**Kick-off: life-size animatronic elephant**

We hire out animatronic figures to zoos, parks and shopping centres, and our crews set them up and repair them. Bookings keep asking for a full-grown-looking elephant. We need 24 a year.

It stands in mid-stride and does not walk. The trunk is raised and curled back over the forehead, the mouth is open and the ears are spread. Visitors will touch it, so it must be soft and show no joints or seams.

**Movement**
- Total travel at least: head 35° side to side and 14° up and down, trunk 50°, ears 25° each, jaw 15°, tail 35°. The eyes blink.
- Up to 8 hours a day through a season.

**Size and mass**
- While moving, within 4.0 m long, 2.1 m wide and 3.4 m high.
- What touches the ground fits a 2.0 x 1.0 m plinth.
- No more than 320 kg.

**Loads**
- An adult hanging from a tusk or the trunk: 700 N downward.
- A tug of 500 N on the tail.
- Outdoors, wind of 30 m/s. Sites can set M16 ground studs. Indoors it stands loose.

**Supply and environment**
- Our control cabinet, a separate project, gives 24 V DC at up to 800 W through one cable on the ground. Its stop button must halt every movement.
- Outdoor use; electrical equipment to IP65.

**Service**
- A technician reaches every drive without cutting the skin.

The maker is a show-figure workshop with welding, sheet and tube work, machining, routing, printing, moulding, sewing and painting. Its usual suppliers cover castings, plastics, rubber, springs, gears, electronics and standard parts.

## Design

**What visitors and wind do to it**

The movements are slow and light; the people are not. A tusk's tip lies 1.29 m ahead of the axis about which the head nods, so 700 N there makes 900 N m. An ear of about 0.45 m² in a 30 m/s wind takes roughly 300 N at 0.35 m, or 106 N m. No sensible drive for a gently moving ear or head resists that. The structure has to, and the drives must be able to give way.

For the body I compare a fibreglass shell with sponge on a steel cage. A shell is hard to the touch and needs an open gap at each joint. Sponge is soft and can run across the joints, so I take the cage. Two 50 x 50 x 2 chords a side, 500 mm apart in height, make a truss. Hoops of 8 mm rod and stringers of 6 mm carry the sponge. The legs are 60 x 2.5 pipe. Three stand on foot plates, and the bent foreleg rests on a short toe support. The base is a frame of 80 x 60 x 2.5 tube, 1800 x 850, on brick packing 106 mm high that leaves room for the supply plug under a hind foot.

**Cranks that cannot overrun**

Air cylinders would need a compressor, and the site gives only 24 V. A reversing gearmotor on each hinge would depend on limit switches. For the nod it would also need a ratio near 3400:1, since 16° in 3 s is 0.9 rpm. I use cranks that turn one way, so the throw sets the range. For the nod a 24 mm throw works a 166 mm lever and gives ±8°. One inductive switch per crank finds the parking pose.

Seven of the eight drives have worm gears, which hold the pose without brakes. They also can't be driven back. At the nod, 900 N m on the lever would put 5.4 kN into the rod. At 46 mm from the gearbox that is 250 N m on an 18 mm shaft, or about 435 MPa. So the levers of nod, trunk, ears and tail are loose on their hinges and clamped between friction linings under disc springs. At the nod three clamps hold 3 x 1240 N x 0.4 x 2 faces x 0.09 m = 268 N m. Beyond that the head sinks 2° past its range onto a steel tongue, and the next turn of the crank slips the lever back. An ear slips at 36 N m, and its stop lug takes the other 70 N m at 42 mm radius, 1.7 kN. The swing has a torque limiter of 55 N m in its gearbox.

**Carrying the head**

I estimate the head with trunk, ears, tusks and jaw at 52 kg, 0.44 m ahead of the nod axis: 225 N m. Two springs of 5 mm wire, drawn out 78 mm, pull about 580 N each at a 141 mm arm and carry 164 N m. That leaves 61 N m at mid-range and about 105 N m with the nose up, where the crank is near dead centre and gains leverage. The drive is rated for 100 N m at mid-range and peaks at 300. That peak asks 43 N m of the crank. A 150 W motor at 10 rpm gives 57 N m if the two worm stages pass 40 %.

The head swings on a 35 mm S355 shaft in two flange bearing units 250 mm apart. Their plates are open to the front, so the whole neck slides out. With 700 N on a tusk the shaft bends under 1010 + 300 N m. On a section modulus of 4200 mm³ that is 310 MPa, against a yield of about 345. The bearings see 5.2 kN.

**Trunk and tusks**

Wire ropes could curl the trunk, but they stretch and don't share the bend evenly. I use five links with crossed coupling bars. Each bar hands one pivot's turn on to the next, so one 40 W motor gives 5 x 12 = 60°.

Each tusk is a rotationally moulded PVC shell, a process that makes a curved hollow in one piece. It is filled with rigid foam around a 35 x 35 x 2 S355 core. At the socket's mouth 700 N x 0.83 m = 580 N m gives about 270 MPa, since the core is rolled 17° and bends over its corners. Two M8 bolts clamp the core through spacers, so they don't crush the tube.

**A hide with no joints**

The sponge is about 30 mm thick or more on body, legs and head, and 19 on the trunk. At 24 a year carving by hand is possible, but each figure would differ and spare pieces would not fit. I mould 34 skin pieces in routed moulds, split so that most of them go on from the side. Elastic cloth is then laid over everything, and five coats of silicone, 0.6 mm in all, are brushed through it.

The neck is the hard place. At 300 mm from the axis, 20° of swing asks for about 105 mm of stretch. So its sponge is only 4 mm thick, with two slack folds 40 mm deep behind each ear. Concealed zips at belly, neck, crown and rump open the hide to every drive. A 10 mm sponge palate keeps hands in the mouth away from the mechanism.

**Steelwork**

At this volume nothing in the frame earns a special tool. Plates are laser-cut, tubes sawn, rods bent and pins turned. Bearing holes in the barrels are reamed after welding, since the heat moves them. Highly loaded pieces are S355, the others mostly S235. The eyeballs and lids are printed in resin. Motors, bearings, rod ends, bushes, disc springs, zips and connectors are bought.

**Wiring**

The supply enters under the right hind foot and climbs the leg to a sealed box over the belly hatch. A board there fuses and limits each motor. The motor rail is separate from the logic rail, so the cabinet's stop cuts every drive. Keyed plugs at both ends let a motor be changed without rewiring. A slack loop at the neck follows the swing.

**Putting it together**

Base, legs, truss and cage are welded and painted. The tail and swing drives go in, then the neck slides in from the front. The springs are hooked in slack. Once the skull is bolted on, nuts on their eye bolts draw them out, and the same nuts let them off for service. The bare frame is run before any sponge is glued. Belly, flanks, legs, head and neck follow, then tusks, jaw, trunk, tail, hatch and ears, and the hide last.

**Check against the brief**

The changes called for below are not yet in the model: it still has the 35 mm swing shaft and bearings, the 2 mm tusk cores, the first coupling bar with its studs and plates and the trunk's stop pins as they were, and the 850 mm base, with no outriggers, ballast or barrier.

- Movement: met in travel. Head 40° and 16°, trunk 60°, ears 30°, jaw 20°, tail 40°; the lids turn 60°. The stretched hide's pull on the drives is to be tested.
- Eight hours a day for a season: to be tested, above all the hide at the neck and the linings.
- Soft, with no joints or seams showing: soft wherever there is sponge, but the tusks, eyeballs and eyelids are hard. The hide covers the glued seams and parts at the zips; how its edges are hidden there must be worked out on a first figure before release.
- Moving envelope: met, at about 3.55 m long, 1.88 m wide and 3.05 m high with the trunk uncurled and the nose up.
- Plinth: met, 1.68 x 0.91 m over the bricks, and just under 1.0 m wide once the base is widened.
- Mass: 250 kg estimated with bricks. Heavier sponge and hide could bring it to about 283 kg. Both are under 320; to be weighed. Ballast against tipping brings it to 315 kg.
- 700 N on a tusk: to be tested. A steady pull stays within yield by calculation, but the swing shaft has only a tenth in hand, and a jerk could bend it. Before release the shaft and the bores of its bearings must grow to 40 mm, 1310 N m / 6280 mm³ = 209 MPa, and the wall of the tusk cores to 3 mm, which takes them from 270 to about 195 MPa. The figure doesn't tip forward: 870 N m against about 1460.
- 700 N on the trunk: missed at the worst place. At the bend's centreline the first coupling bar takes about 3.5 kN. At the outermost skin it takes about 6 kN, which is where it buckles, and with the trunk uncurled it would take more. It needs a thicker bar before release, and stronger studs and plates to hold it, since the same load would bend them. The trunk's 10 mm stop pins must grow as well: 700 N x (0.56 + 0.28 + 0.09) m = 650 N m, less the clamp's 110, puts about 5.1 kN on one at 105 mm. That is some 390 MPa in S235.
- 500 N on the tail: about 210 MPa estimated in its hinge post when pulled down. Pulled back, the bend of its core takes more, 500 N x 0.27 m / 464 mm³ = about 290 MPa, against a yield of 355; to be tested.
- Wind of 30 m/s: anchored through four sleeves, with an estimated 1.2 kN on each windward stud; to be tested. Loose, it tips at about 19 m/s, and at a sideways pull of some 550 N on a tusk. Visitors are meant to touch it, so before release the base needs outriggers that widen it from 850 to 940 mm, and ballast up to 315 kg in all: 550 x 315/250 x 940/850 = about 770 N, less 300 N m x sin 20° / 1.9 m = 54 N when the head is turned toward the pull. Until a pull test shows that this is enough, indoor sites need a barrier. That would stop visitors touching it, so the hire firm must be asked; its answer is open.
- Supply: met. All current limits together are 23.5 A, or 564 W. The stop cuts all eight drives.
- IP65: met by the ratings of the bought parts, IP65 for motors and drive box and IP67 for switches, plugs and sockets. The body only sheds rain and drains.
- Service without cutting: to be tested. The zips reach every drive, but the cloth and silicone must be kept from bridging them.
- 24 a year: the frame suits it. The large set of skin moulds is heavy tooling for so few figures, and is not costed.

design.py (build123d, millimetres) builds the pieces and their assembly, and ends with product, the parts list, where each made piece names the folder of its shop programs. Its other words: bodies: what moves as one, the first standing still; joins: how the copies of a body hold; joints: a tree, each at 0 in the pose drawn; loops: pins that close a linkage; springs: their two ends; cables: drawn only; order: each copy with the way it comes from, and how far; show: about six seconds of the product at work; slings: cloth or cord fast to two bodies; yearly: how many are made in a year; spec: the ratings, loads, sizes and flows of such a product; drives: what moves each axis. Part 1 of 5:

FILE: design.py
"""A life-size animatronic African elephant: a welded steel frame with eight crank drives, under sponge and a hide of cloth and silicone."""

import math
from bisect import bisect
from contextlib import contextmanager
from functools import cache
from itertools import accumulate, pairwise

from build123d import *
from build123d.topology import SkipClean


# ---------------------------------------------------------------- the sculpted shape
# Rungs: (xa, za, xb, zb, y, half width, fullness, taper); swellings: (from, to, radius, height)
TORSO = [(-1205, 1440, -1205, 1300, 0, 50, 2, 0), (-1185, 1590, -1185, 1150, 0, 145, 2, 0), (-1115, 1780, -1115, 1000, 0, 255, 2.2, -0.15),
         (-965, 1935, -965, 905, 0, 355, 2.4, -0.18), (-760, 2030, -760, 875, 0, 430, 2.5, -0.16), (-500, 2055, -500, 890, 0, 470, 2.4, -0.15),
         (-250, 2035, -250, 912, 0, 495, 2.3, -0.15), (0, 2065, 0, 965, 0, 495, 2.3, -0.18), (230, 2150, 230, 1015, 0, 450, 2.4, -0.2),
         (450, 2220, 450, 1045, 0, 425, 2.7, -0.22), (620, 2258, 620, 1095, 0, 385, 2.8, -0.24), (720, 2275, 775, 1260, 0, 305, 2.6, -0.16),
         (758, 2275, 835, 1480, 0, 255, 2.4, -0.04), (785, 2265, 862, 1610, 0, 225, 2.4, 0)]
TORSO_SWELLINGS = [((520, -420, 1700), (480, -450, 1330), 170, 34), ((-760, -420, 1600), (-740, -450, 1250), 200, 24), ((200, -410, 1780), (250, -460, 1300), 85, -18),
                   ((-480, -470, 1550), (-470, -450, 1150), 80, -20), ((-100, -510, 1330), (-100, -510, 1330), 240, 24), ((-620, -330, 1880), (-620, -330, 1880), 130, 16)]
HEAD = [(728, 2315, 882, 1535, 0, 296, 2.5, 0.03), (802, 2385, 948, 1600, 0, 290, 2.8, 0.02), (914, 2395, 1045, 1635, 0, 278, 2.9, 0), (1036, 2372, 1143, 1658, 0, 255, 2.8, 0),
        (1158, 2352, 1232, 1715, 0, 220, 2.5, 0.02), (1269, 2296, 1315, 1825, 0, 184, 2.4, 0), (1380, 2236, 1398, 1890, 0, 156, 2.4, -0.03), (1530, 2186, 1530, 1912, 0, 135, 2.3, -0.05),
        (1660, 2162, 1670, 1927, 0, 118, 2.3, -0.05), (1772, 2164, 1828, 1966, 0, 104, 2.3, -0.05), (1852, 2205, 1946, 2047, 0, 94, 2.3, -0.05), (1902, 2286, 2056, 2193, 0, 86, 2.3, -0.05),
        (1925, 2385, 2086, 2380, 0, 78, 2.3, -0.05), (1894, 2465, 2016, 2552, 0, 72, 2.3, -0.05), (1813, 2526, 1877, 2646, 0, 66, 2.3, -0.05), (1691, 2576, 1729, 2690, 0, 59, 2.2, 0),
        (1531, 2611, 1549, 2705, 0, 49, 2.2, 0), (1430, 2624, 1443, 2719, 0, 46, 2.2, 0), (1355, 2620, 1385, 2744, 0, 54, 2.2, 0)]
HEAD_SWELLINGS = [((1090, -240, 2215), (1210, -205, 2205), 48, 17), ((1150, -228, 2140), (1150, -228, 2140), 62, 12), ((985, -265, 2190), (1010, -260, 2130), 70, -15),
                  ((970, -280, 1970), (1130, -245, 2030), 55, 17), ((1060, -250, 1770), (1110, -240, 1780), 115, 30), ((1240, -170, 1850), (1150, -235, 1910), 55, -14),
                  ((1130, -70, 2350), (1130, -70, 2350), 80, 12)]
TUSK_SHEATH = [(1060, 2075, 1020, 1995, -175, 30, 2, 0), (1150, 2078, 1092, 1945, -165, 66, 2, 0), (1262, 2048, 1192, 1895, -160, 76, 2, 0), (1382, 1976, 1320, 1842, -168, 72, 2, 0), (1488, 1902, 1442, 1786, -176, 62, 2, 0)]
# The tusk lies in its own plane, with its root at the origin.
TUSK = [(0, 52, 0, -52, 0, 52, 2, 0), (138, 50, 153, -52, 0, 50, 2, 0), (277, 79, 308, -11, 0, 47, 2, 0), (395, 130, 440, 64, 0, 40, 2, 0),
        (487, 196, 535, 154, 0, 32, 2, 0), (533, 247, 577, 221, 0, 25, 2, 0), (553, 267, 583, 248, 0, 17, 2, 0), (566, 272, 580, 264, 0, 8, 2, 0)]
TUSK_ROOT, TUSK_SPLAY, TUSK_DROOP, TUSK_ROLL = (1453, -176, 1849), 3, 20, 17
# A steel core reaches so far behind the root and ahead of it; the root is a cone (length, small radius, its edge) with a hole for the core
TUSK_WALL, TUSK_SHANK, TUSK_CORE_END, TUSK_CONE, TUSK_HOLE = 5, 355, 170, (24, 42, 7), 50
JAW = [(1170, 1880, 1170, 1692, 0, 166, 2.1, 0.25), (1245, 1870, 1245, 1695, 0, 143, 2.2, 0.25), (1330, 1840, 1330, 1726, 0, 108, 2.4, 0.28), (1405, 1812, 1405, 1750, 0, 76, 2.4, 0.2),
       (1465, 1792, 1457, 1742, 0, 48, 2.2, 0.1), (1500, 1757, 1488, 1731, 0, 22, 2, 0), (1506, 1740, 1499, 1730, 0, 8, 2, 0)]
TONGUE = [(1300, 1836, 1300, 1788, 0, 40, 2.4, 0), (1400, 1836, 1400, 1772, 0, 48, 2.4, 0), (1455, 1816, 1440, 1762, 0, 36, 2.2, 0), (1490, 1784, 1468, 1752, 0, 20, 2, 0), (1499, 1762, 1484, 1746, 0, 9, 2, 0)]
MOUTH_FLOOR = [(1160, 1822), (1400, 1803), (1455, 1786), (1515, 1742)]
MOUTH = [(1150, 1832, 1150, 1714, 0, 98, 2.6, 0.1), (1245, 1850, 1245, 1706, 0, 118, 2.5, 0.2), (1330, 1868, 1330, 1708, 0, 110, 2.6, 0.1), (1420, 1892, 1420, 1730, 0, 78, 2.4, -0.1)]
PALATE_AT, PALATE_SLOPE, PALATE_T, PALATE_HALF = (1160, 1830), 13, 10, [(0, 185), (75, 135), (147, 72), (165, 23)]
EYE_BAG, EYE_WINDOW = 40, (31, 19, -14)  # the lids' bulge; the opening's half length, top and bottom
TIP_HOLLOW = (105, 18)  # between the two fingers of the trunk's tip: radius and depth
NOSTRIL, LEG_NOTCHES, NOTCH_Y = (21, 18, 12), ((-905, -615), (490, 650)), 290
TAIL = [(-1186, 1640, -1210, 1644, 0, 14, 2, 0), (-1190, 1600, -1258, 1612, 0, 42, 2, 0), (-1208, 1520, -1298, 1530, 0, 52, 2, 0), (-1230, 1380, -1314, 1380, 0, 42, 2, 0), (-1250, 1180, -1318, 1180, 0, 33, 2, 0),
        (-1264, 990, -1320, 990, 0, 27, 2, 0), (-1258, 890, -1338, 890, 0, 32, 2, 0), (-1268, 810, -1326, 810, 0, 24, 2, 0), (-1288, 755, -1304, 755, 0, 8, 2, 0)]
LEGS = {
    "right fore": [(965, 183, 662, 183, -310, 150, 2.2, 0), (972, 235, 650, 235, -310, 158, 2.2, 0), (945, 320, 665, 320, -310, 136, 2.2, 0), (908, 400, 662, 400, -303, 116, 2.2, 0),
                   (874, 560, 640, 560, -288, 112, 2.2, 0), (830, 750, 594, 750, -268, 114, 2.2, 0), (808, 920, 520, 895, -256, 130, 2.2, 0)],
    "left fore": [(288, 262, 160, 560, 335, 146, 2.2, 0), (340, 272, 208, 590, 331, 153, 2.2, 0), (412, 322, 298, 585, 323, 130, 2.2, 0), (500, 358, 372, 572, 315, 114, 2.2, 0),
                  (622, 410, 420, 585, 306, 112, 2.2, 0), (678, 540, 440, 630, 303, 110, 2.2, 0), (672, 725, 432, 738, 298, 112, 2.2, 0), (668, 910, 378, 885, 288, 130, 2.2, 0)],
    "right hind": [(-675, 183, -962, 183, -318, 136, 2.2, 0), (-672, 235, -972, 235, -318, 144, 2.2, 0), (-712, 320, -964, 320, -316, 116, 2.2, 0), (-752, 420, -965, 420, -309, 97, 2.2, 0),
                   (-772, 600, -982, 600, -293, 94, 2.2, 0), (-728, 760, -1000, 780, -276, 108, 2.2, 0)],
    "left hind": [(-395, 183, -688, 183, 322, 136, 2.2, 0), (-392, 235, -698, 235, 322, 144, 2.2, 0), (-430, 320, -700, 320, 315, 122, 2.2, 0), (-483, 420, -713, 420, 303, 102, 2.2, 0),
                  (-518, 600, -732, 600, 293, 96, 2.2, 0), (-495, 750, -770, 775, 288, 108, 2.2, 0)]}
# The ear lies in its own plane: x outward from the hinge, z along the hinge, thickness along y.
EAR = [(275, -532, 215, -532, 0, 10, 3, 0), (355, -495, 152, -495, 0, 16, 4, 0), (470, -380, 108, -380, 0, 18, 5, 0), (598, -200, 108, -200, 0, 19, 5, 0), (688, 0, 116, 0, 0, 20, 5, 0),
       (705, 120, 114, 120, 0, 21, 5, 0), (630, 260, 94, 260, 0, 22, 5, 0), (510, 360, 52, 360, 0, 22, 5, 0), (400, 410, 100, 410, 0, 18, 4, 0), (320, 424, 200, 424, 0, 10, 3, 0)]
EAR_SWELLINGS = [((140, -20, 40), (140, -20, -380), 55, 13), ((640, -20, 150), (560, -20, 290), 45, 16), ((560, -20, 290), (400, -20, 380), 45, 18)]
EAR_ROLL = [(-30, 335, 35, 115, -16, 44, 2.3, 0), (160, 402, 205, 205, -14, 46, 2.3, 0), (280, 412, 300, 262, -12, 38, 2.2, 0), (400, 392, 385, 305, -8, 28, 2, 0), (480, 350, 465, 325, -2, 10, 2, 0)]
# The ear's root flares onto the head: z, the x at which it meets the head, and its width there ahead of and behind the ear's plane
EAR_ROOT = [(-215, 68, 8, 10), (-150, 85, 14, 20), (-50, 96, 18, 26), (60, 97, 24, 32), (140, 92, 38, 40), (220, 82, 38, 40), (300, 60, 22, 28), (362, 25, 8, 12)]
ROOT_REACH, ROOT_SLANT = 80, 0.5  # it runs out into the ear so far from the head, whose side slants so against the ear
# The flat on which each right leg is glued to the flank: its middle, its normal, and the place on the torso over it
HIP_FACES = {"fore": ((551, -284, 1260), (0.42, -0.6, -0.68), (9.6, 136)), "hind": ((-805, -290, 1095), (-0.29, -0.66, -0.69), (3.75, 139))}
SEAM_SHIFTS = {"right fore": -2, "left fore": 4, "right hind": -8, "left hind": -8}  # at the top of the leg
TORSO_WALL, HEAD_WALL, LEG_WALL, TRUNK_WALL = 32, 30, 32, 19
BELLY = {"Rear belly": (-905, -620), "Belly hatch": (-620, 385), "Front belly": (385, 650)}  # the strip between the flanks, from x to x
BELLY_Y, DRAIN = 150, (-745, 12)  # half the strip's width; the drain's x and diameter
HATCH_Y, HATCH_R, ZIP_BREAK, STRIP_REACH = 160, 80, 10, 32  # half the hatch's width, the corners that its zip runs round, the gap between the zip's ends, and how far the strips reach round the corners
# The skin is unbroken across the joints. The neck's is thin, with two slack folds behind each ear: at the ends of swing and nod it grows by 110, of which the folds give 70
NECK_AT, NECK_LEAN, NECK_L, NECK_WALL, LAP = (560, 2250), 16, 160, 4, 20
NECK_FOLDS, FOLD_DEPTH, FOLD_SPAN = 2, 40, (5, 140)  # they fade out at these angles from the nape
SPIGOT_T = 10  # each length of the trunk laps into the one behind it. A pivot moves the skin by 14 at most, a twentieth of the sponge between two ribs
HIDE_COATS, HIDE_COAT = 5, 120  # brushed coats of silicone, and microns in each. Sponge and hide together weigh 100 g a litre
TAIL_GAITER, TAIL_GAITER_AT, CLOTH_T = (56, 32, 12, 6), 110, 1.5  # a cloth ring with one deep fold: diameter, depth, laps, width of the fold's bottom; along the core
ZIP, CROWN_ZIP, RUMP_ZIP = (3, 20), (0.9, 6.3), (0.05, 2)  # a concealed zip's thickness and width; from rung to rung
TOE_D, TOE_ANGLES, NAIL, SOLE_TRIM = 96, (-66, -22, 22, 66), (0.84, 0.13), 3  # a nail's size, and how far ahead it stands, over its toe's size
TRUNK_RUNGS = [7, 9.05, 11.3, 13, 14.6, 18]  # the trunk's pivots and its tip
RING_PITCH, RING_DEPTH, TRUNK_EDGE = 46, 5, (144, 14, 0.11)  # the edges of its flat underside: angle, spread, height over the radius
# Wrinkles, in families: the first line, the last line, how many, width, depth. A line is three places (rung, angle).
TORSO_WRINKLES = [
    (((3.3, 42), (3.55, 72), (3.9, 104)), ((4.5, 30), (5.0, 58), (5.2, 92)), 8, 20, 7),  # over the hip
    (((5.3, 72), (5.55, 108), (6.7, 127)), ((5.9, 78), (6.1, 101), (6.75, 113)), 4, 17, 6),  # under the belly, from behind
    (((7.45, 62), (7.45, 96), (6.85, 113)), ((8.15, 48), (8.0, 98), (6.85, 129)), 6, 21, 8),  # behind the shoulder
    (((8.2, 62), (8.9, 48), (9.9, 46)), ((8.6, 112), (9.2, 103), (10.4, 98)), 10, 12, 4),  # across the shoulder
    (((8.3, 40), (8.4, 72), (8.75, 104)), ((9.9, 50), (10.1, 72), (10.5, 95)), 5, 9, 3),
    (((5.2, 14), (5.45, 36), (5.6, 62)), ((7.6, 12), (7.4, 30), (7.1, 56)), 8, 9, 3),  # down the back
    (((6.0, 66), (6.3, 84), (6.7, 102)), ((7.2, 60), (7.15, 80), (6.95, 100)), 4, 9, 3),
    (((1.9, 50), (1.8, 80), (2.0, 108)), ((2.95, 50), (3.1, 80), (3.45, 108)), 4, 12, 4),  # on the rump
    (((5.75, 84), (6.15, 96), (6.6, 106)), ((6.35, 64), (6.8, 74), (7.25, 84)), 4, 8, 2.5),  # criss-cross on the belly
    (((8.35, 22), (7.95, 40), (7.75, 58)), ((8.75, 24), (8.3, 38), (8.05, 54)), 2, 12, 4),  # behind the shoulder blade
    (((2.1, 70), (2.9, 84), (3.9, 96)), ((1.9, 104), (2.5, 110), (3.2, 116)), 5, 8, 2.5),  # across the thigh
    (((8.1, 100), (8.5, 110), (8.9, 122)), ((9.9, 88), (10.15, 100), (10.4, 114)), 5, 9, 3),  # down the upper arm
    (((4.9, 58), (5.6, 46), (6.5, 40)), ((5.2, 76), (5.9, 64), (6.9, 54)), 4, 8, 2.5),  # along the ribs
    (((5.25, 96), (5.5, 122), (6.6, 134)), ((5.2, 106), (5.4, 130), (6.4, 140)), 2, 17, 6),  # the lowest folds of the belly
    (((11.5, 162), (10.9, 171), (10.25, 175)), ((11.3, 130), (10.95, 151), (10.3, 164)), 4, 22, 9)]  # down the chest
HEAD_WRINKLES = [
    (((1.9, 48), (2.1, 66), (2.0, 86)), ((2.65, 44), (2.7, 62), (2.7, 80)), 4, 8, 3),  # temple
    (((1.7, 104), (2.2, 122), (2.9, 140)), ((2.5, 97), (3.0, 110), (3.6, 124)), 5, 8, 3),  # cheek
    (((1.6, 130), (2.0, 112), (2.6, 98)), ((2.4, 148), (2.9, 130), (3.5, 114)), 4, 7, 2.5),
    (((3.25, 62), (3.75, 76), (4.3, 68)), ((2.95, 66), (3.65, 89), (4.45, 76)), 3, 8, 3.5),  # under the eye
    (((3.2, 52), (3.75, 43), (4.4, 50)), ((3.05, 45), (3.75, 34), (4.5, 42)), 2, 8, 3),  # brow
    (((4.85, 6), (4.9, 40), (4.8, 78)), ((5.8, 6), (5.85, 45), (5.75, 92)), 4, 10, 3.5),  # root of the trunk
    (((6.08, 4), (6.1, 55), (6.05, 106)), ((6.32, 4), (6.34, 72), (6.3, 140)), 2, 11, 4),
    (((6.54, 4), (6.56, 88), (6.54, 174)), ((6.8, 4), (6.82, 88), (6.8, 174)), 2, 11, 4),
    (((2.5, 3), (2.5, 18), (2.5, 36)), ((4.4, 3), (4.45, 14), (4.5, 30)), 5, 8, 2.5),  # forehead
    (((1.75, 58), (2.3, 52), (2.9, 50)), ((1.6, 96), (2.3, 86), (3.0, 78)), 4, 7, 2.5),  # across the temple
    (((2.75, 88), (3.3, 96), (3.9, 97)), ((2.8, 103), (3.35, 109), (3.85, 110)), 3, 7, 2.5),  # under the cheekbone
    (((3.3, 112), (3.7, 124), (4.0, 134)), ((3.75, 110), (4.1, 119), (4.35, 127)), 3, 7, 2.5),  # toward the lip
    (((4.5, 44), (5.2, 42), (6.0, 40)), ((4.6, 68), (5.3, 70), (6.0, 74)), 4, 7, 2.5),  # from the eye to the trunk
    (((6.1, 38), (6.5, 38), (6.93, 38)), ((6.1, 104), (6.5, 108), (6.93, 112)), 7, 7, 2.5),  # along the trunk's root
    (((1.9, 12), (2.6, 20), (3.4, 22)), ((1.9, 36), (2.5, 40), (3.1, 38)), 3, 7, 2.5),  # crown
    (((1.4, 116), (2.2, 140), (3.3, 148)), ((1.35, 128), (2.0, 148), (3.0, 156)), 2, 18, 4),  # round the jowl
    (((1.3, 148), (1.32, 162), (1.35, 177)), ((1.75, 158), (1.77, 168), (1.8, 177)), 2, 14, 5)]  # throat
NECK_WRINKLES = [(((0.3, 138), (0.2, 158), (0.16, 178)), ((0.88, 138), (0.84, 158), (0.82, 178)), 6, 6, 1.5)]  # across the throat
TRUNK_WRINKLES = [(((7.1, 38), (7.75, 40), (8.45, 41)), ((7.1, 112), (7.6, 115), (8.2, 119)), 8, 7, 2.5)]  # along its root
SHEATH_WRINKLES = [(((2.45, 25), (2.7, 80), (2.6, 140)), ((3.7, 15), (3.82, 75), (3.78, 150)), 6, 7, 2.5), (((1.5, 58), (2.5, 48), (3.5, 42)), ((1.5, 112), (2.5, 118), (3.5, 122)), 4, 7, 2.5)]
ROLL_WRINKLES = [(((0.2, 55), (1.3, 50), (2.6, 55)), ((0.2, 135), (1.2, 128), (2.4, 120)), 4, 10, 3.5)]
TONGUE_WRINKLES = [(((0.5, 0), (1.7, 0), (3.2, 0)), ((0.5, 0), (1.7, 0), (3.2, 0)), 1, 16, 4)]
EAR_WRINKLES = [
    (((4.3, 118), (3.75, 88), (2.95, 46)), ((5.6, 100), (5.4, 72), (4.85, 44)), 8, 15, 5),
    (((3.9, 122), (3.3, 96), (2.5, 48)), ((3.2, 123), (2.1, 114), (0.9, 108)), 7, 15, 5),
    (((6.95, 74), (6.35, 58), (5.4, 47)), ((6.5, 78), (6.05, 66), (5.5, 56)), 2, 14, 5)]
TOE_WRINKLES = (((1.55, -85), (2.0, 10), (1.55, 110)), ((1.9, -85), (2.22, 10), (1.95, 110)), 2, 9, 3.5)
HIND_WRINKLES = [(((2.4, -60), (2.3, 40), (2.45, 150)), ((4.2, -60), (4.1, 40), (4.25, 150)), 6, 8, 3), (((4.6, 20), (4.9, 80), (5.4, 145)), ((5.45, 25), (5.6, 75), (5.85, 125)), 4, 10, 3.5),
                 (((5.62, 22), (5.5, 60), (5.35, 95)), ((5.92, 30), (5.85, 62), (5.68, 105)), 3, 9, 3), (((2.6, 205), (2.75, 250), (2.6, 292)), ((4.4, 205), (4.55, 250), (4.4, 292)), 4, 8, 3), TOE_WRINKLES]
LEG_WRINKLES = {"right fore": [(((2.5, -75), (2.35, 20), (2.55, 130)), ((4.2, -75), (4.05, 20), (4.25, 130)), 8, 9, 3.5),
                               (((4.45, 125), (4.8, 55), (5.2, -25)), ((6.35, 135), (6.6, 80), (6.8, 20)), 8, 9, 3),
                               (((4.5, -30), (4.8, 35), (5.3, 110)), ((6.1, -10), (6.35, 50), (6.7, 115)), 5, 8, 2.5),
                               (((6.5, 138), (6.7, 90), (6.82, 42)), ((6.88, 145), (6.94, 98), (6.96, 50)), 4, 11, 3.5),
                               (((3.0, 205), (3.3, 245), (3.5, 280)), ((5.4, 210), (5.7, 265), (5.9, 320)), 5, 8, 3), TOE_WRINKLES],
                "left fore": [(((2.2, -60), (2.1, 30), (2.2, 120)), ((4.3, -60), (4.2, 20), (4.3, 95)), 5, 9, 3.5),
                              (((5.45, 110), (5.6, 45), (5.9, -25)), ((7.35, 135), (7.6, 80), (7.8, 20)), 8, 9, 3),
                              (((5.4, -30), (5.75, 35), (6.3, 110)), ((7.1, -10), (7.35, 50), (7.7, 115)), 5, 8, 2.5),
                              (((7.5, 138), (7.7, 90), (7.82, 42)), ((7.88, 145), (7.94, 98), (7.96, 50)), 4, 11, 3.5),
                              (((5.2, 225), (5.3, 270), (5.25, 320)), ((6.5, 215), (6.75, 265), (6.9, 320)), 4, 8, 3)],
                "right hind": HIND_WRINKLES, "left hind": HIND_WRINKLES}

# ---------------------------------------------------------------- base
BRICK, BRICKS_AT = (115, 115, 53), (780, 395)
BASE_L, BASE_W, CROSS_AT = 1800, 850, (-540, 320)
BASE_TUBE = {"type": "box", "w": 60, "h": 80, "wall": 2.5, "r": 5}
# Sleeves for M16 ground anchors stand beside the bricks, clear of the feet: two in the right rail, and one in each end on the left
ANCHOR_X, ANCHOR_Y, ANCHOR_D, ANCHOR_BORE = 620, 300, 25, 18
BASE_TOP = 2 * BRICK[2] + BASE_TUBE["h"]

# ---------------------------------------------------------------- legs, truss and cage
LEG_PIPE = {"type": "tube", "d": 60, "wall": 2.5}
TRUSS_PIPE = {"type": "tube", "d": 42, "wall": 2}
BRACE_PIPE = {"type": "tube", "d": 27, "wall": 2}
CHORD_TUBE = {"type": "box", "w": 50, "h": 50, "wall": 2, "r": 4}
BOOM_TUBE = {"type": "box", "w": 40, "h": 40, "wall": 2, "r": 4}
SPINE_TUBE = {"type": "box", "w": 30, "h": 60, "wall": 3, "r": 4}
PILLAR_TUBE = {"type": "box", "w": 30, "h": 30, "wall": 2, "r": 4}
TUSK_TUBE = {"type": "box", "w": 35, "h": 35, "wall": 2, "r": 4}
SOCKET_TUBE = {"type": "box", "w": 40, "h": 40, "wall": 2, "r": 4}
STAND_OFF_ROD = {"type": "round", "d": 8}
CHORD, CHORD_Y, LOW_Z, HIGH_Z = CHORD_TUBE["w"], 200, 1300, 1800
REAR_X, MIDDLE_X, FRONT_X, BRACE_GAP = -830, -150, 530, 60
FOOT_D, FOOT_T, FOOT_HOLE_AT, EARTH_AT, HIP_PLATE = 180, 8, 52, (44, -44), (90, 80, 8)
FEET = {"right fore": (815, -310, 150), "right hind": (-825, -320, 40), "left hind": (-541, 322, -30)}  # x, y, the way to the hole
POSTS = {"right fore": ((840, -315), 520), "right hind": ((-875, -325), -815), "left hind": ((-560, 322), -690)}  # foot, x of the hip
BENT_LEG = [(320, 335, BASE_TOP), (320, 328, 445), (548, 305, 505)]
LEG_HOOP_RUNGS = {"right fore": (3.3, 5.3), "left fore": (5.6, 6.7), "right hind": (3.2, 4.6), "left hind": (3.2, 4.6)}
HOOP_RUNGS, RUMP_RUNG, SKULL_HOOP_RUNGS = [3, 4, 4.75, 5.55, 6.55, 7.2, 7.75, 8.7], 2, [2.05, 4.3]
SHOULDER_AT, SHOULDER_LEAN = (470, 2220), 8  # the top of the hoop that passes ahead of the fore posts
HOOP_D, WIRE_D, BEND_R, NIP = 8, 6, 14, 0.2  # rods that cross are pressed this far into each other as they are welded
SPOKE_LAP = 50
STRINGERS = {"spine stringer": (0, 0), "back stringer": (2, 0), "flank stringer": (4, 0), "rib stringer": (6, 0), "belly stringer": (8, 3)}  # side of the hoops, first hoop
STAND_OFFS = {"Short stand-off": 185, "Long stand-off": 270}

# ---------------------------------------------------------------- neck
SWING_X, NOD_X, SKULL_PITCH, SWING_RANGE, NOD_RANGE = 640, 790, 11, 20, 8
SWING_D, NOD_D, BEARING_SPAN, BEARING_PLATE_T, TABLE_T = 35, 30, 250, 8, 12
UCF = {"side": 117, "holes": 92, "flange": 16, "housing": 34, "outside": 94, "ring": 48, "ring width": 42.9, "height": 44.4}  # UCF207
UCP = {"length": 165, "width": 48, "holes": 121, "foot": 17, "outside": 80, "ring": 42, "ring width": 38.1, "height": 42.9}  # UCP206
PILLOW_Y, NOD_SHAFT_L, MAST_ANGLE, MAST_Y, MAST_T = 110, 270, 108, 19, 10
FLANGE, FLANGE_T, FLANGE_HOLES, FLANGE_AT = 160, 10, 120, 70
WEB_T, WEB_H, GUSSET_L = 8, 60, 84  # the swing shaft stands through the table, between two webs
CABLE_POST_L, FIXED_POST_X, YOKE_POST = 130, 470, (45, 116)
SPRING = {"wire": 5, "outer": 34, "active_coils": 35, "free_length": 237}
SPRING_Y, SPRING_AT, SPRING_BAR_D, SPRING_GROOVE = 100, ((445, 2085), (750, 2075)), 20, 17  # the bar behind, and the eye bolts' eyes
EYE_BOLT, BRIDGE_X, BRIDGE_H, BRIDGE_T = (12, 130, 25, 14), 775, 36, 10  # thread, length, the eye's diameter and width
TOP_PLATE_Z = HIGH_Z + CHORD / 2
TABLE_Z = TOP_PLATE_Z + BEARING_PLATE_T + UCF["height"]
NOD_Z = TABLE_Z + TABLE_T + UCP["height"]

# ---------------------------------------------------------------- skull, along and across the head from the nod axis
SPINE_Z, SPINE_END, SKULL_T, DECK_T, DECK_Z, PILLARS_AT, TUSK_BEAM_X = -20, 540, 4, 5, 120, (155, 325), 404
# A gusset on each side of the spine straddles the tusk beam: its half length at the spine and at its feet, their depth, and the play of its notch
TUSK_GUSSET = (45, 27, 36, 0.6)
RIM_STAY = (22, 90, 35)  # its middle's distance from the flange and half length, and the length of its ends
SOCKET_L, SOCKET_BOLTS, WELD_NUT = 140, (20, 60), (14, 6.5)  # the cross bolts, from the socket's rear end; their nuts' width and height
# Each bolt's spacer passes through the upper walls, and clamps the core's lower wall to the socket's floor
SPACER_TUBE, SPACER_L, SPACER_HOLE = {"type": "tube", "d": 14, "wall": 2.5}, 38, 14.5
JAW_AT, JAW_RANGE = (311, -236), 10
JAW_ARM, JAW_LOOP, JAW_ROD = (125, 14), (105, 225, 36), 10  # the arm's length and half height; the hoops from, to, their width
EAR_AT, EAR_SWEEP, EAR_RANGE, EAR_ARM, EAR_BOLTS, EAR_PLATE = (155, 195), 18, 15, (175, 145, 215), ((130, 180), (160, 180)), (112, 235, 105, 255)
CORE_TUBE, EAR_ARM_T, EAR_ARM_NECK, EAR_PLATE_T, EAR_SLOT = {"type": "tube", "d": 15, "wall": 1.5}, 10, 46, 6, (-69, 10, 46)
EAR_RIM = [(150, 145), (150, -380), (245, -485), (430, -350), (555, -185), (645, 5), (660, 115), (595, 235), (490, 325), (370, 372), (150, 310), (150, 215)]
CORE_BEND_R = 40
EAR_RIBS = [((200, 170), 4), ((198, 212), 7), ((182, 142), 2)]  # from the plate, to the middle of this side of the rim
EYE_AT, EYE_R, LID_R, LID_T, LID_HALF, LID_RANGE, EYE_PLATE_X, LID_LINK_T, LID_LEVER_T = (395, 219, 147), 30, 31, 2.5, 87, (-5, 55), 340, 2, 6

# ---------------------------------------------------------------- trunk and tail
CURL_RANGE, LINK_T, LINK_R, NARROW_Y, WIDE_Y, LAST_LINK_L, CURL_LEVERS = 6, 4, (20, 15, 15, 15, 15), 12.5, 19, 250, (45, 40, 32, 24)
PIN_D, HUB_D, BAR_Y, BAR_W, BAR_T, EYE_D, RIB_T, RIB_SEAT = 10, 20, 20, 14, 6, 20, 3, 3  # the first bar buckles at 6 kN; the drive can put 2.3 into it
TAIL_AT, TAIL_RISE, TAIL_RANGE, TAIL_TUBE, TAIL_BEND_AT = (-1033, 1497), 20, 20, {"type": "tube", "d": 20, "wall": 2}, 210
TAIL_TUFT, TAIL_DROP, ROPE_D, ROPE_STOP = (-1298, 850), 270, 6, (15.9, 30)  # the core drops so far toward the tuft; from there a rope takes a pull, and the tail is soft
# Hinges: post, the outside of its bushes, their length and flange, the barrel and its length, the groove and thickness of the clip
HINGES = {"Small": (12, 16, 12, 22, 24, 50, 9, 1.1), "Ear": (18, 22, 18, 26, 32, 100, 12, 1.3)}
COLLAR, BUSH_FLANGE, END_PLAY, CHAIN_PLAY, RUN, LEVER_T = 4, 2, 0.3, 0.8, 0.04, 8
SEAT = 0.2  # the play of a round piece in the cut hole that it is welded into

# ---------------------------------------------------------------- drives
# The gearbox, its screws (x, y, thread), its shaft, the crank (gap to the plate, thickness, radius at the hub and at the pin), the spacer under the rod end, and the keyway's width and top
LARGE = {"box": (110, 100, 72), "screws": (84, 74, 8), "shaft": 18, "gap": 8.4, "crank": 15, "hub": 20, "end": 16, "pin": 12, "spacer": (18, 7), "key": (6, 11.8)}
SMALL = {"box": (72, 64, 52), "screws": (56, 48, 5), "shaft": 12, "gap": 2.5, "crank": 12, "hub": 15, "end": 12, "pin": 8, "spacer": (12, 5), "key": (4, 7.8)}
TRUNK_GEAR, TAIL_GEAR = {**SMALL, "gap": 3.5}, {**SMALL, "gap": 6}  # the trunk's lever clears its link's side plate, and the tail's long crank the screws' heads
TINY = {"box": (37, 37, 26), "screws": (22, 22, 3), "shaft": 6, "gap": 3.5, "crank": 6, "hub": 7, "end": 5, "pin": 4}
# Watts, ratio, the can's diameter and length, grams
MOTORS = {"Swing": (150, 300, 70, 140, 5300), "Neck": (150, 300, 70, 140, 5000), "Trunk": (40, 300, 50, 75, 1250), "Ear": (50, 200, 50, 80, 1300), "Jaw": (40, 100, 50, 75, 1150), "Tail": (30, 150, 50, 65, 1050), "Eyelid": (5, 50, 35, 34, 200)}
THROWS, RODS = {"Swing": 42, "Nod": 24, "Small": 18, "Tail": 24, "Eyelid": 10}, {"Swing": 400, "Nod": 230, "Small": 110, "Tail": 110, "Eyelid": 150}
TIE_RODS = {"Swing": ("Swing", 12), "Nod": ("Nod", 12), "Small": ("Small", 8), "Tail": ("Small", 8)}  # by crank: the rod and its thread
# The ball and its width, the eye and its width, the length from the eye, the shank, its thread's depth, what the rod fills of it
ROD_ENDS = {8: (15.9, 12, 24, 9, 36, 12.5, 16, 11), 12: (22.2, 16, 32, 12, 50, 17.5, 24, 20)}
ROD_COLLARS, WASHER_T = {8: (16, 5), 12: (22, 6.5)}, 2.5
OVERRUN, SWITCH, SWITCH_HOLES, SWITCH_GAP = 0.3, (36, 18, 18), (26, 10.5), 2
CLEAR = {3: 3.4, 4: 4.5, 5: 5.5, 8: 9, 12: 13.5}
PITCH = {3: 0.5, 4: 0.7, 5: 0.8, 6: 1, 8: 1.25, 12: 1.75, 16: 1.5, 20: 1.5, 25: 1.5}

# ---------------------------------------------------------------- overload
# The worms can't be driven back, so the levers of nod, trunk, ears and tail are loose on their hinges, and are clamped to them through a slot, between two friction linings (0.4).
# They slip at 0.9 of the drive's peak torque. The joint then runs a little past its range onto a steel stop, and the crank's next turn slips the lever back.
#   trunk, 110 N m: 135 MPa in the motor's shaft, and 2 kN on a stop pin. Tail, 14 N m: 45 MPa, and 2.4 kN on a lug at a tug of 500 N
#   ears, 36 N m: 110 MPa, and 1.7 kN on a lug in a wind of 30 m/s
LINING, WIDE_WASHER, OVERTRAVEL = (8.4, 24, 3), (8.4, 24, 2), 2
DISC, DISC_COUNT, DISC_SQUEEZE = (8.2, 18, 0.5), 3, 0.3  # bore, outside, the land at each edge; they are stacked in series, and each is squeezed so far
DISC_SPRINGS = {"Disc spring": (1, 1.5), "Light disc spring": (0.7, 1.25)}  # thickness and free height; as fitted they press with 1240 and 480 N
SECTOR_T, NOD_LEVER_T = 5, 12
HINGE_SECTOR, TRUNK_SECTOR = (36, 43, 60), (110, 15, 23)  # the clamp's radius, and the degrees from the lever to the slot's ends and to the sector's edges
NOD_CLAMP_R, NOD_CLAMPS, NOD_SLIP = 90, (0, 30, 60), 19  # the head slips only downward
LUG, LUG_R, STOP_PIN_R, NOD_STOP_HALF = (24, 28, 8), 42, 105, 25
# The swing's gearbox has a torque limiter, set to its peak of 55 N m: a side wind of 30 m/s turns the crank toward its dead centre, with 210 MPa in the shaft
LIMITER = (50, 6, 36, 10)  # its pressure plate's diameter and thickness, and its nut's width and height

# ---------------------------------------------------------------- electrics
BOX_X, TRAY_Z, TRAY_T, BOX, BOX_WALL, LID_H, BOSS_H = -375, 1290, 4, (180, 240, 70), 3, 4, 8
BOARD, BOARD_HOLES, BOX_HOLES, LID_HOLES = (130, 190, 1.6), (118, 178), (150, 264), (160, 220)
CHANNELS = {"swing": "Neck", "nod": "Neck", "trunk": "Trunk", "jaw": "Jaw", "right ear": "Ear", "left ear": "Ear", "eyelid": "Eyelid", "tail": "Tail"}
TERMINAL_X, ROW_0, ROW_PITCH, MOTOR_INLET, LOGIC_INLET = 59, 78, -17, (22, -86), (-30, -88)  # the terminals on the board
BOARD_RESTS = [(x, y) for x in (-50, 50) for y in (-42, 0, 42)] + [(-22, -78), (12, -78)]
GLAND_Z, GLAND_PITCH, SOCKET_D, LUG_T = 45, 29, 25, 4
GLAND_SIZES = {16: (19, 22, 10), 20: (24, 26, 13)}  # by thread: across the flats of the body and of its nut, the bore
TERMINAL_BOX, END_CAP_L = (48, 46, 30), 24  # on a worm motor's can; on the end of the eyelids' motor
SOCKET_TURNS = {"Swing": (180, 90), "Neck": (180, 90), "Trunk": (0, 270), "Ear": (180, 90), "Jaw": (0, 90), "Tail": (180, 270)}  # the sides of the box for the cable and for the home switch
PLUGS, PLUG_THREAD, PANEL_SOCKET_H = {12: (20, 48), 8: (10, 32)}, 8, 12  # by thread: a plug's diameter and length
# ---------------------------------------------------------------- sculpting


class Form:
    """A sculpted body along a ladder of rungs, each (xa, za, xb, zb, y, half width, fullness, taper).
    a and b are the two edges seen from the side; fullness 2 is an ellipse; taper widens it toward a.
    A place on it is (rung number, angle from a, positive on the -y side). Swellings are (from, to, radius, height)."""

    def __init__(self, rungs, swellings=()):
        self.rungs, self.swellings, self.last = rungs, swellings, len(rungs) - 1
        self.steps = [max(math.dist((a[0], a[1], a[5]), (b[0], b[1], b[5])), math.dist((a[2], a[3], a[5]), (b[2], b[3], b[5]))) for a, b in pairwise(rungs)]
        rates = [[(v - u) / h for u, v in zip(a, b)] for (a, b), h in zip(pairwise(rungs), self.steps)]
        middle = [[(p * k + q * h) / (h + k) for p, q in zip(a, b)] for (a, b), (h, k) in zip(pairwise(rates), pairwise(self.steps))]
        self.slopes = [rates[0], *middle, rates[-1]]

    def rung(self, s):
        k = min(max(int(s), 0), self.last - 1)
        t, h = s - k, self.steps[k]
        return [(1 + 2 * t) * (1 - t) ** 2 * a + t * (1 - t) ** 2 * h * p + t * t * (3 - 2 * t) * b + t * t * (t - 1) * h * q
                for a, b, p, q in zip(self.rungs[k], self.rungs[k + 1], self.slopes[k], self.slopes[k + 1])]

    def centre(self, s):
        xa, za, xb, zb, y = self.rung(s)[:5]
        return Vector((xa + xb) / 2, y, (za + zb) / 2)

    def spot(self, s, angle, lift=0.0):
        xa, za, xb, zb, y, half, full, taper = self.rung(s)
        c, n = math.cos(math.radians(angle)), math.sin(math.radians(angle))
        reach = (abs(c) ** full + abs(n) ** full) ** (-1 / full)
        ex, ez = (xa - xb) / 2, (za - zb) / 2
        p = (xb + ex * (1 + c * reach), y - half * n * reach * (1 + taper * c * reach), zb + ez * (1 + c * reach))
        out = (ex * c / (ex * ex + ez * ez), -n / half, ez * c / (ex * ex + ez * ez))
        side = (p[0], -abs(p[1]), p[2])
        lift += sum(height * math.exp(-(off_line(side, a, b) / radius) ** 2) for a, b, radius, height in self.swellings)
        return tuple(u + v * lift / math.hypot(*out) for u, v in zip(p, out))

    def at(self, s, angle, lift=0.0):
        return Vector(self.spot(s, angle, lift))

    def normal(self, s, angle):
        n = (self.at(s + 0.02, angle) - self.at(s - 0.02, angle)).cross(self.at(s, angle + 1) - self.at(s, angle - 1)).normalized()
        return n if n.dot(self.at(s, angle, 1) - self.at(s, angle)) > 0 else -n

    def stations(self, first, last, pitch):
        """Rung numbers at even steps."""
        run = [0, *accumulate(self.steps)]
        way = lambda s: run[k := min(int(s), self.last - 1)] + (s - k) * self.steps[k]
        count = max(round((way(last) - way(first)) / pitch), 1)
        marks = [way(first) + (way(last) - way(first)) * i / count for i in range(count + 1)]
        return [(k := min(bisect(run, m) - 1, self.last - 1)) + (m - run[k]) / self.steps[k] for m in marks]


def off_line(p, a, b):
    """The distance of p from the line a to b."""
    d = [v - u for u, v in zip(a, b)]
    t = min(max(sum((w - u) * v for w, u, v in zip(p, a, d)) / (sum(v * v for v in d) or 1), 0), 1)
    return math.dist(p, [u + v * t for u, v in zip(a, d)])


def root_of(f, low, high):
    """Where f changes its sign between low and high."""
    sign = f(low) > 0
    for _ in range(45):
        middle = (low + high) / 2
        low, high = (middle, high) if (f(middle) > 0) == sign else (low, middle)
    return (low + high) / 2


def fan(first, last, count):
    return [first + (last - first) * k / count for k in range(count + 1)]


def lofted(rings, closed=True):
    """A smooth solid through rings of points; an open ring is shut by a straight line."""
    if closed:
        return Solid.make_loft([Wire([Edge.make_spline(r, periodic=True, parameters=list(range(len(r) + 1)))]) for r in rings])
    return Solid.make_loft([Wire([Edge.make_spline(r, parameters=list(range(len(r)))), Edge.make_line(r[-1], r[0])]) for r in rings])


def ruled(rings):
    """A solid through open rings of points, straight from ring to ring."""
    return Solid.make_loft([Wire([Edge.make_spline(r, parameters=list(range(len(r)))), Edge.make_line(r[-1], r[0])]) for r in rings], ruled=True)


def whole(form, pitch, points=16, first=0, last=None):
    return lofted([[form.spot(s, a) for a in fan(-100, 260, points)[:-1]] for s in form.stations(first, last or form.last, pitch)])


def faceted(rings):
    """The room inside sponge that is laid in flat sheets from hoop to hoop."""
    wires = [[Edge.make_line(a, b) for a, b in pairwise([*ring, ring[0]])] for ring in rings]
    sides = [Face.make_surface_from_curves(a, b) for low, high in pairwise(wires) for a, b in zip(low, high)]
    return Solid(Shell([*sides, Face(Wire(wires[0])), Face(Wire(wires[-1]))]))


def beyond(plane, size=6000):
    """All that lies on the side to which the plane's normal points."""
    return Solid.make_box(size, size, size, Plane(plane.from_local_coords((-size / 2, -size / 2, 0)), plane.x_dir, plane.z_dir))


def block(x0, x1, y0, y1, z0, z1):
    return Solid.make_box(x1 - x0, y1 - y0, z1 - z0, Plane((x0, y0, z0)))


def along_y(outline, y0, y1):
    """A prism through the outline [(x, z), ...]."""
    return Solid.extrude(Face(Wire.make_polygon([(x, y0, z) for x, z in outline])), (0, y1 - y0, 0))


@cache
def wrinkles(form, family):
    """The cutters of one family of wrinkles, as a hot iron draws them: vee grooves that run out at both ends."""
    first, last, count, width, depth = family
    cutters = []
    for k in range(count):
        waver = math.sin(7.3 * k + count), math.sin(4.1 * k + width), math.sin(9.7 * k + depth)
        line = [[a + (b - a) * (k + 0.2 * w) / max(count - 1, 1) for a, b in zip(p, q)] for p, q, w in zip(first, last, waver)]
        place = lambda t: [(2 * (t - 0.5) * (t - 1) * a - 4 * t * (t - 1) * b + 2 * t * (t - 0.5) * c) for a, b, c in zip(*line)]
        sections = []
        for t, sink in zip(fan(0.06 * abs(waver[1]), 1 - 0.08 * abs(waver[2]), 7), (-0.5, 0.65, 1, 1, 1, 1, 0.65, -0.5)):
            up = form.normal(*place(t))
            side = up.cross(form.at(*place(t + 0.01)) - form.at(*place(t - 0.01))).normalized()
            keel = form.at(*place(t)) - up * depth * sink
            sections.append((keel, keel + up * 2 * depth + side * width, keel + up * 2 * depth - side * width))
        rails = [Edge.make_spline(list(points), parameters=list(range(len(points)))) for points in zip(*sections)]
        sides = [Face.make_surface_from_curves(a, b) for a, b in pairwise([*rails, rails[0]])]
        cutters.append(Solid(Shell([*sides, *(Face(Wire.make_polygon(sections[end])) for end in (0, -1))])))
    return cutters


def wrinkled(body, form, families):
    with SkipClean():
        for family in families:
            body = body.cut(*wrinkles(form, family))
    return body


torso, head, ear = Form(TORSO, TORSO_SWELLINGS), Form(HEAD, HEAD_SWELLINGS), Form(EAR, EAR_SWELLINGS)
LEFT = beyond(Plane(origin=(0, 0, 0), z_dir=(0, 1, 0)))
NECK, SHOULDER = (Pos(x, 0, z) * Rot(0, -lean, 0) for (x, z), lean in ((NECK_AT, NECK_LEAN), (SHOULDER_AT, SHOULDER_LEAN)))
HEAD_RIM = NECK * Pos(NECK_L + 2 * LAP, 0, 0)


def station(frame, x=0):
    """The plane across that frame's x."""
    return Plane(frame * Plane.YZ.offset(x).location)


def rung_at(plane, place, first, last):
    """The rung at which place(rung) passes that plane."""
    return root_of(lambda s: plane.to_local_coords(place(s)).Z, first, last)


def passing(plane, place, first, last):
    return place(rung_at(plane, place, first, last))


def hip_face(end):
    return Plane(HIP_FACES[end][0], z_dir=HIP_FACES[end][1])


def inner_spot(form, s, angle, wall):
    """The point that lies a wall's thickness under the skin, in the plane of its rung."""
    lean = form.normal(s, angle).dot(form.at(s, angle, 1) - form.at(s, angle))
    return form.at(s, angle, -wall / max(lean, 0.45))


def leaning_ring(form, frame, wall, first, last):
    """The points that lie a wall's thickness under the skin, in the plane across that frame."""
    return [passing(station(frame), lambda s: form.at(s, angle) - form.normal(s, angle) * wall, first, last) for angle in fan(10, 170, 8)]


def torso_ring(where, sink=0):
    """The corners of the room in the torso at a rung or in a leaning frame, from the top down the right side."""
    if isinstance(where, Location):
        ring, middle = leaning_ring(torso, where, TORSO_WALL + sink, 9, 12.5), passing(station(where), torso.centre, 9, 12.5)
    else:
        ring, middle = [inner_spot(torso, where, angle, TORSO_WALL + sink) for angle in fan(10, 170, 8)], torso.centre(where)
    corners = []
    for p in ring:
        for face in map(hip_face, HIP_FACES):
            over, inside = (face.to_local_coords(q).Z + TORSO_WALL / 2 + sink for q in (p, middle))
            p = p if over < 0 else middle + (p - middle) * (inside / (inside - over))
        corners.append(p)
    return corners


def head_ring(where, sink=0):
    if isinstance(where, Location):
        return leaning_ring(head, where, HEAD_WALL + sink, 0, 2)
    return [inner_spot(head, where, angle, HEAD_WALL + sink) for angle in fan(10, 170, 8)]


def trunk_radius(s):
    """Of the room in the trunk."""
    xa, za, xb, zb, _, half = head.rung(s)[:6]
    return min(math.hypot(xa - xb, za - zb) / 2, half) - TRUNK_WALL


def both_sides(corners):
    return [*corners, *(Vector(p.X, -p.Y, p.Z) for p in reversed(corners))]


@cache
def torso_outside():
    body = lofted([[torso.spot(s, a) for a in fan(-12, 192, 24)] for s in torso.stations(0, torso.last, 70)], closed=False)
    return body.cut(LEFT).cut(beyond(station(NECK, LAP))).cut(*(beyond(hip_face(end)) for end in HIP_FACES))


@cache
def torso_room():
    rings = [both_sides(torso_ring(where)) for where in (1.25, RUMP_RUNG, *HOOP_RUNGS, SHOULDER, NECK)]
    return faceted([*rings, [p + station(NECK).z_dir * (LAP + 5) for p in rings[-1]]])

class Leg(Form):
    """A leg, which above its last rung flares out and runs tangent into the flank. It is worked out on the right side."""

    def __init__(self, name):
        super().__init__([(*r[:4], -abs(r[4]), *r[5:]) for r in LEGS[name]])
        self.name, self.end = name, name.split()[1]
        self.face = hip_face(self.end)

    @cache
    def rim(self, angle):
        """Where the flare meets the flank, and the way that the flank goes on from there."""
        s, a = HIP_FACES[self.end][2]
        place = lambda t: (s + t * math.cos(math.radians(angle)) * 2.6, a - t * math.sin(math.radians(angle)) * 48)
        t = root_of(lambda t: self.face.to_local_coords(torso.at(*place(t))).Z, 0, 1)
        return torso.at(*place(t)), (torso.at(*place(t + 0.01)) - torso.at(*place(t))).normalized()

    def spot(self, s, angle, lift=0.0):
        if s <= self.last:
            return super().spot(s, angle, lift)
        t, (top, onward) = s - self.last, self.rim(angle)
        low = Vector(super().spot(self.last, angle))
        upward, span = (low - Vector(super().spot(self.last - 0.05, angle))).normalized(), (top - low).length
        p = low * (1 + 2 * t) * (1 - t) ** 2 + upward * span * t * (1 - t) ** 2 + top * t * t * (3 - 2 * t) + onward * 0.7 * span * t * t * (t - 1)
        return tuple(p + (low - self.centre(self.last)).normalized() * lift)

    def ring(self, s, sink=0):
        """The corners of its room at one rung."""
        return [inner_spot(self, s, angle, LEG_WALL + sink) for angle in self.corner_angles(s)]

    def corner_angles(self, s):
        """Ten round the leg, two of them on the seam."""
        seam = self.seam()
        front, back = (root_of(lambda a: seam.to_local_coords(self.at(s, a, -LEG_WALL * (s <= self.last))).Z, a - 80, a + 80) for a in (0, 180))
        return fan(front, back, 5)[:-1] + fan(back, front + 360, 5)[:-1]

    def toes(self):
        """Four toes with their nails, each an egg that stands in the front of the foot."""
        up = (self.centre(1) - self.centre(0)).normalized()
        size = TOE_D * self.rungs[1][5] / LEGS["right fore"][1][5]
        toe, nail = (Solid.revolve(Face(Wire([Edge.make_three_point_arc((0, 0, -0.8 * d), (d / 2, 0, 0), (0, 0, top * d)), Edge.make_line((0, 0, top * d), (0, 0, -0.8 * d))])), 360, Axis.Z)
                     for d, top in ((size, 1.1), (NAIL[0] * size, 0.7)))
        egg = toe.fuse(nail.moved(Pos(-NAIL[1] * size, 0, 0)))
        sunk = (0.38 if self.name == "left fore" else 0.24) * size  # a lifted foot's toes aren't spread
        places = [(self.at(0.55, a, -sunk), self.normal(0.55, a)) for a in TOE_ANGLES]
        return [egg.moved(Plane(p, x_dir=-up.cross(n.cross(up)), z_dir=up).location * Rot(0, 14, 0)) for p, n in places]

    def sole(self):
        xa, za, xb, zb = self.rungs[0][:4]
        return Plane(self.centre(0), x_dir=(0, 1, 0), z_dir=(za - zb, 0, xb - xa)).offset(-SOLE_TRIM)

    def outside(self, half):
        first, seam = (-45, self.seam()) if half == "outer" else (135, self.seam().reverse())
        places = [*self.stations(0, self.last, 48), *fan(self.last, self.last + 1, 8)[1:]]
        angles, out = fan(first, first + 270, 18), self.face.z_dir
        sunk = [top + onward * 30 - out * (16 + 30 * onward.dot(out)) for top, onward in map(self.rim, angles)]
        body = lofted([*([self.spot(s, a) for a in angles] for s in places), sunk], closed=False)
        with SkipClean():
            body = body.fuse(*self.toes()).cut(beyond(self.sole()), beyond(self.face.reverse())).cut(beyond(seam))
        return wrinkled(body, self, LEG_WRINKLES[self.name])

    @cache
    def room(self):
        """Open at the hip, and at a sole that stands on the base."""
        rings = [self.ring(s) for s in sorted({*range(2, self.last + 1), *LEG_HOOP_RUNGS[self.name]})]
        sole = self.ring(1)
        lifted = [self.centre(0.7) + (p - self.centre(1)) * 0.15 for p in sole]
        bottom = [lifted if self.name == "left fore" else [p - Vector(0, 0, 60) for p in sole], sole]
        for s, share, over in ((self.last + 0.5, 0.74, 0), (self.last + 1, 0.8, 4)):
            outline = [self.at(s, a) for a in self.corner_angles(s)]
            middle = sum(outline, Vector()) / len(outline)
            rings.append([middle + (p - middle) * share - self.face.z_dir * over for p in outline])
        return faceted(bottom + rings)

    def seam(self):
        """The plane between its inner and its outer half, with z toward the inside."""
        foot, top = self.centre(1), self.centre(self.last) + Vector(0, SEAM_SHIFTS[self.name], 0)
        ahead = self.centre(5) - foot if self.name == "left fore" else Vector(1, 0, 0)
        return Plane(foot, ahead, (top - foot).cross(ahead))


class Snout(Form):
    """The head's form from the root of the trunk on, with its flat underside."""

    def spot(self, s, angle, lift=0.0):
        edge, spread, height = TRUNK_EDGE
        down, grown_in = 180 - abs(180 - angle), min(max(min(s - 7.3, 17.2 - s), 0), 1)
        shape = math.exp(-((down - edge) / spread) ** 2) + 0.3 * math.exp(-((down - 180) / spread) ** 2)
        return super().spot(s, angle, lift + height * grown_in * shape * self.rung(s)[5])


class Neck(Form):
    """In its own frame, from the shoulders at 0 to the head at 1; it runs tangent into both."""

    def __init__(self):
        pass

    @cache
    def ends(self, angle):
        """At each end, the point and the way that the skin takes there."""
        at = lambda form, x, *rungs: seen(NECK, passing(station(NECK, x), lambda s: form.at(s, angle), *rungs))
        return [(p := at(form, x, *rungs), (at(form, x + 1, *rungs) - p) * NECK_L) for form, x, rungs in ((torso, LAP, (9, 12.5)), (head, LAP + NECK_L, (-0.2, 1.5)))]

    def smooth(self, t, angle):
        (a, p), (b, q) = self.ends(angle)
        return a * (1 + 2 * t) * (1 - t) ** 2 + p * t * (1 - t) ** 2 + b * t * t * (3 - 2 * t) + q * t * t * (t - 1)

    def spot(self, s, angle, lift=0.0):
        first, last = FOLD_SPAN
        fold = math.sin(math.pi * min(max((angle - first) / (last - first), 0), 1)) * math.sin(math.pi * NECK_FOLDS * s)
        out = (self.smooth(s, angle + 1) - self.smooth(s, angle - 1)).cross(X).normalized()
        return tuple(self.smooth(s, angle) + out * (lift - FOLD_DEPTH * fold ** 2))


leg, neck = cache(Leg), Neck()
sheath, ear_roll, tongue, snout = Form(TUSK_SHEATH), Form(EAR_ROLL), Form(TONGUE), Snout(HEAD, HEAD_SWELLINGS)
TRUNK_ANGLES, NECK_ANGLES = fan(-18, 198, 12), fan(-12, 192, 26)


def pivot_frame(k):
    """At one pivot of the trunk, with x along it."""
    middle = head.centre(TRUNK_RUNGS[k])
    up = head.at(TRUNK_RUNGS[k], 0) - middle
    return Plane(middle, Vector(0, 1, 0).cross(up), up).location


def spigot(k):
    """It reaches back from that pivot, into the skin behind."""
    s = TRUNK_RUNGS[k]
    behind = rung_at(station(pivot_frame(k), -LAP), head.centre, s - 0.8, s)
    return Solid.make_cone(*(trunk_radius(t) + SPIGOT_T for t in (behind, s)), LAP, Plane(station(pivot_frame(k), -LAP).origin, Y, station(pivot_frame(k)).z_dir))


@cache
def head_body():
    return lofted([[head.spot(s, a) for a in fan(-12, 192, 26)] for s in head.stations(0, TRUNK_RUNGS[0], 36)], closed=False).cut(LEFT)


@cache
def head_outside():
    body = wrinkled(head_body().cut(beyond(station(HEAD_RIM, -LAP).reverse())), head, HEAD_WRINKLES)
    with SkipClean():
        return body.fuse(wrinkled(whole(sheath, 50), sheath, SHEATH_WRINKLES))


@cache
def head_room():
    rings = [both_sides(head_ring(where)) for where in (HEAD_RIM, 1.25, SKULL_HOOP_RUNGS[0], 2.8, 3.5, SKULL_HOOP_RUNGS[1], 5, 6)]
    nose = both_sides([inner_spot(head, TRUNK_RUNGS[0], angle, TRUNK_WALL) + Vector(3, 0, 0) for angle in fan(10, 170, 8)])
    return faceted([[p - station(HEAD_RIM).z_dir * (LAP + 5) for p in rings[0]], *rings, nose])


@cache
def trunk_outside(k):
    """One length of the trunk's right half, from the ring at one pivot to that at the next. The rings are halved on the upper side."""
    depth_at = lambda s: RING_DEPTH * head.rung(s)[5] ** 0.7 / 24
    marks = [(TRUNK_RUNGS[k], -depth_at(TRUNK_RUNGS[k]) if k else 0, 0)]
    for n, (a, b) in enumerate(pairwise(head.stations(*TRUNK_RUNGS[k:k + 2], RING_PITCH))):
        depth, crest = depth_at(b), 0.78 + 0.05 * math.sin(5 * n + k)
        marks += [(a + (b - a) * t, *lifts) for t, *lifts in ((0.14, 0, 0), (0.36, 0, 0), (0.47, 0, -0.7 * depth), (0.58, 0, 0), (crest, 0.5, 0), (1, -depth, 0))]
    rings = [[snout.spot(s, angle, lift + upper * math.cos(math.radians(angle / 2)) ** 4) for angle in TRUNK_ANGLES] for s, lift, upper in marks]
    return wrinkled(ruled(rings).cut(LEFT), snout, TRUNK_WRINKLES[:k == 0])


@cache
def ear_outside():
    quarter = [0, 14, 27, 40, 53, 68]
    front = [*(90 - a for a in reversed(quarter)), *(90 + a for a in quarter[1:])]
    angles = [-90, *(-a for a in front[4::-1]), 0, *front, 180, *(360 - a for a in front[:5:-1])]
    return lofted([[ear.spot(s, a) for a in angles] for s in ear.stations(0, ear.last, 42)])


@cache
def ear_root():
    """Its wide end lies inside the head, and its narrow end inside the ear."""
    rings = []
    for z, x, *widths in EAR_ROOT:
        ahead, behind = ([(x + ROOT_SLANT * s * w - 25, s * (1.1 * w + 6), z), (x + ROOT_SLANT * s * w, s * w, z), (x + ROOT_REACH / 2, s * (0.55 * w + 3), z), (x + ROOT_REACH, s * (0.2 * w + 2), z)]
                         for s, w in zip((-1, 1), widths))
        rings.append([*ahead, (x + ROOT_REACH + 10, 0, z), *reversed(behind)])
    return lofted(rings, closed=False)


# ---------------------------------------------------------------- where things lie
X, Y, Z = Vector(1, 0, 0), Vector(0, 1, 0), Vector(0, 0, 1)
SIDES = {"Right": -1, "Left": 1}
NOD = Pos(NOD_X, 0, NOD_Z)
SKULL = NOD * Rot(0, -SKULL_PITCH, 0)
TUSK_PLACE = Pos(TUSK_ROOT) * Rot(0, 0, -TUSK_SPLAY) * Rot(0, TUSK_DROOP, 0) * Rot(-TUSK_ROLL, 0, 0)
HEAD_FRAME = Rot(0, TUSK_DROOP, 0)
SOCKET_RISE = (SOCKET_TUBE["h"] - TUSK_TUBE["h"]) / 2 - SOCKET_TUBE["wall"]  # the core lies on the socket's floor
EAR_HINGE = SKULL * Pos(*EAR_AT, 0) * Rot(0, 0, 90 + EAR_SWEEP)
EAR_PLACE = EAR_HINGE * Pos(0, -(EAR_ARM_T + EAR_PLATE_T) / 2, 0)
FLIP = Rot(180, 0, 0)
BASE, HANG = (Align.CENTER, Align.CENTER, Align.MIN), (Align.CENTER, Align.CENTER, Align.MAX)


def point(frame, *p):
    return (frame * Pos(*p)).position


def way(frame, *v):
    return point(frame, *v) - frame.position


def seen(frame, p):
    """A point of the product, as that frame sees it."""
    return Plane(frame).to_local_coords(Vector(p))


def flat(frame, p):
    return tuple(seen(frame, p))[:2]


def up(place, z):
    return place * Pos(0, 0, z)


def upright(frame, y):
    """For a plate that lies in the frame's x and z, and reaches from y toward -y."""
    return frame * Pos(0, y, 0) * Rot(90, 0, 0)


def across(p):
    return Vector(p.X, -p.Y, p.Z)


def mirrored(frame, thickness=0):
    """The place of the same flat piece on the other side of the animal."""
    return Plane(across(point(frame, 0, 0, thickness)), across(way(frame, X)), -across(way(frame, Z))).location


def polar(r, angle):
    return Vector(r * math.cos(math.radians(angle)), r * math.sin(math.radians(angle)))


def heading(v):
    return math.degrees(math.atan2(v.Y, v.X))


def corners(w, h):
    return [(a * w / 2, b * h / 2) for a, b in ((1, 1), (-1, 1), (-1, -1), (1, -1))]


class Linkage:
    """A crank that turns all round and rocks a lever. The frame lies on the motor's plate, at the joint's axis, with x along the lever at mid-range."""

    def __init__(self, frame, size, kind, half, side, lobe, motor, pose=0):
        self.frame, self.size, self.kind, throw, rod = frame, size, kind, THROWS[kind], RODS[kind]
        self.lever = throw / math.sin(math.radians(half + OVERRUN))
        centre, pin = Vector(math.sqrt(self.lever ** 2 - throw ** 2), side * rod), polar(self.lever, pose)
        span = (pin - centre).length
        turn = heading(pin - centre) + lobe * side * math.degrees(math.acos((span ** 2 + throw ** 2 - rod ** 2) / (2 * span * throw)))
        self.top = size["gap"] + size["crank"]
        self.motor = frame * Pos(centre) * Rot(0, 0, motor)
        self.crank = frame * Pos(centre) * Rot(0, 0, turn)
        self.switch = self.crank * Pos(throw + size["end"] + SWITCH_GAP, 0, 0)
        self.rod = frame * Pos(centre + polar(throw, turn)) * Rot(0, 0, heading(pin - centre - polar(throw, turn)))
        self.pin = point(frame, pin)

    def motor_screws(self):
        return [self.motor * Pos(p) for p in corners(*self.size["screws"][:2])]

    def switch_screws(self):
        return [self.switch * Pos(SWITCH_HOLES[0], s * SWITCH_HOLES[1] / 2) for s in (-1, 1)]

    def holes(self, plate):
        """What the motor and the home switch need of a plate: (x, y, diameter)."""
        sized = [(self.motor, self.size["shaft"] + 8), *((s, CLEAR[self.size["screws"][2]]) for s in self.motor_screws()), *((s, 3) for s in self.switch_screws())]
        return [(*flat(plate, s.position), d) for s, d in sized]


NOD_PLATE_Y = -MAST_Y - LINING[2] - NOD_LEVER_T + LARGE["crank"] + LARGE["gap"]
SWING_PLATE_Z = TABLE_Z - ROD_ENDS[12][1] - 2 * LARGE["spacer"][1] - LARGE["crank"] - LARGE["gap"]
SPINE_Y = SPINE_TUBE["w"] / 2
PIVOTS = [head.centre(s) for s in TRUNK_RUNGS]
LINKS = [Plane(a, b - a, -Y).location for a, b in pairwise(PIVOTS)]
LINK_L = [*((b - a).length for a, b in pairwise(PIVOTS[:-1])), LAST_LINK_L]
CURL_STUDS = [(point(link, 0, lever, 0), point(link, length, -lever, 0)) for link, length, lever in zip(LINKS, LINK_L, CURL_LEVERS)]
RIB_AT = [length / 2 for length in LINK_L]
LID_MID = sum(LID_RANGE) / 2
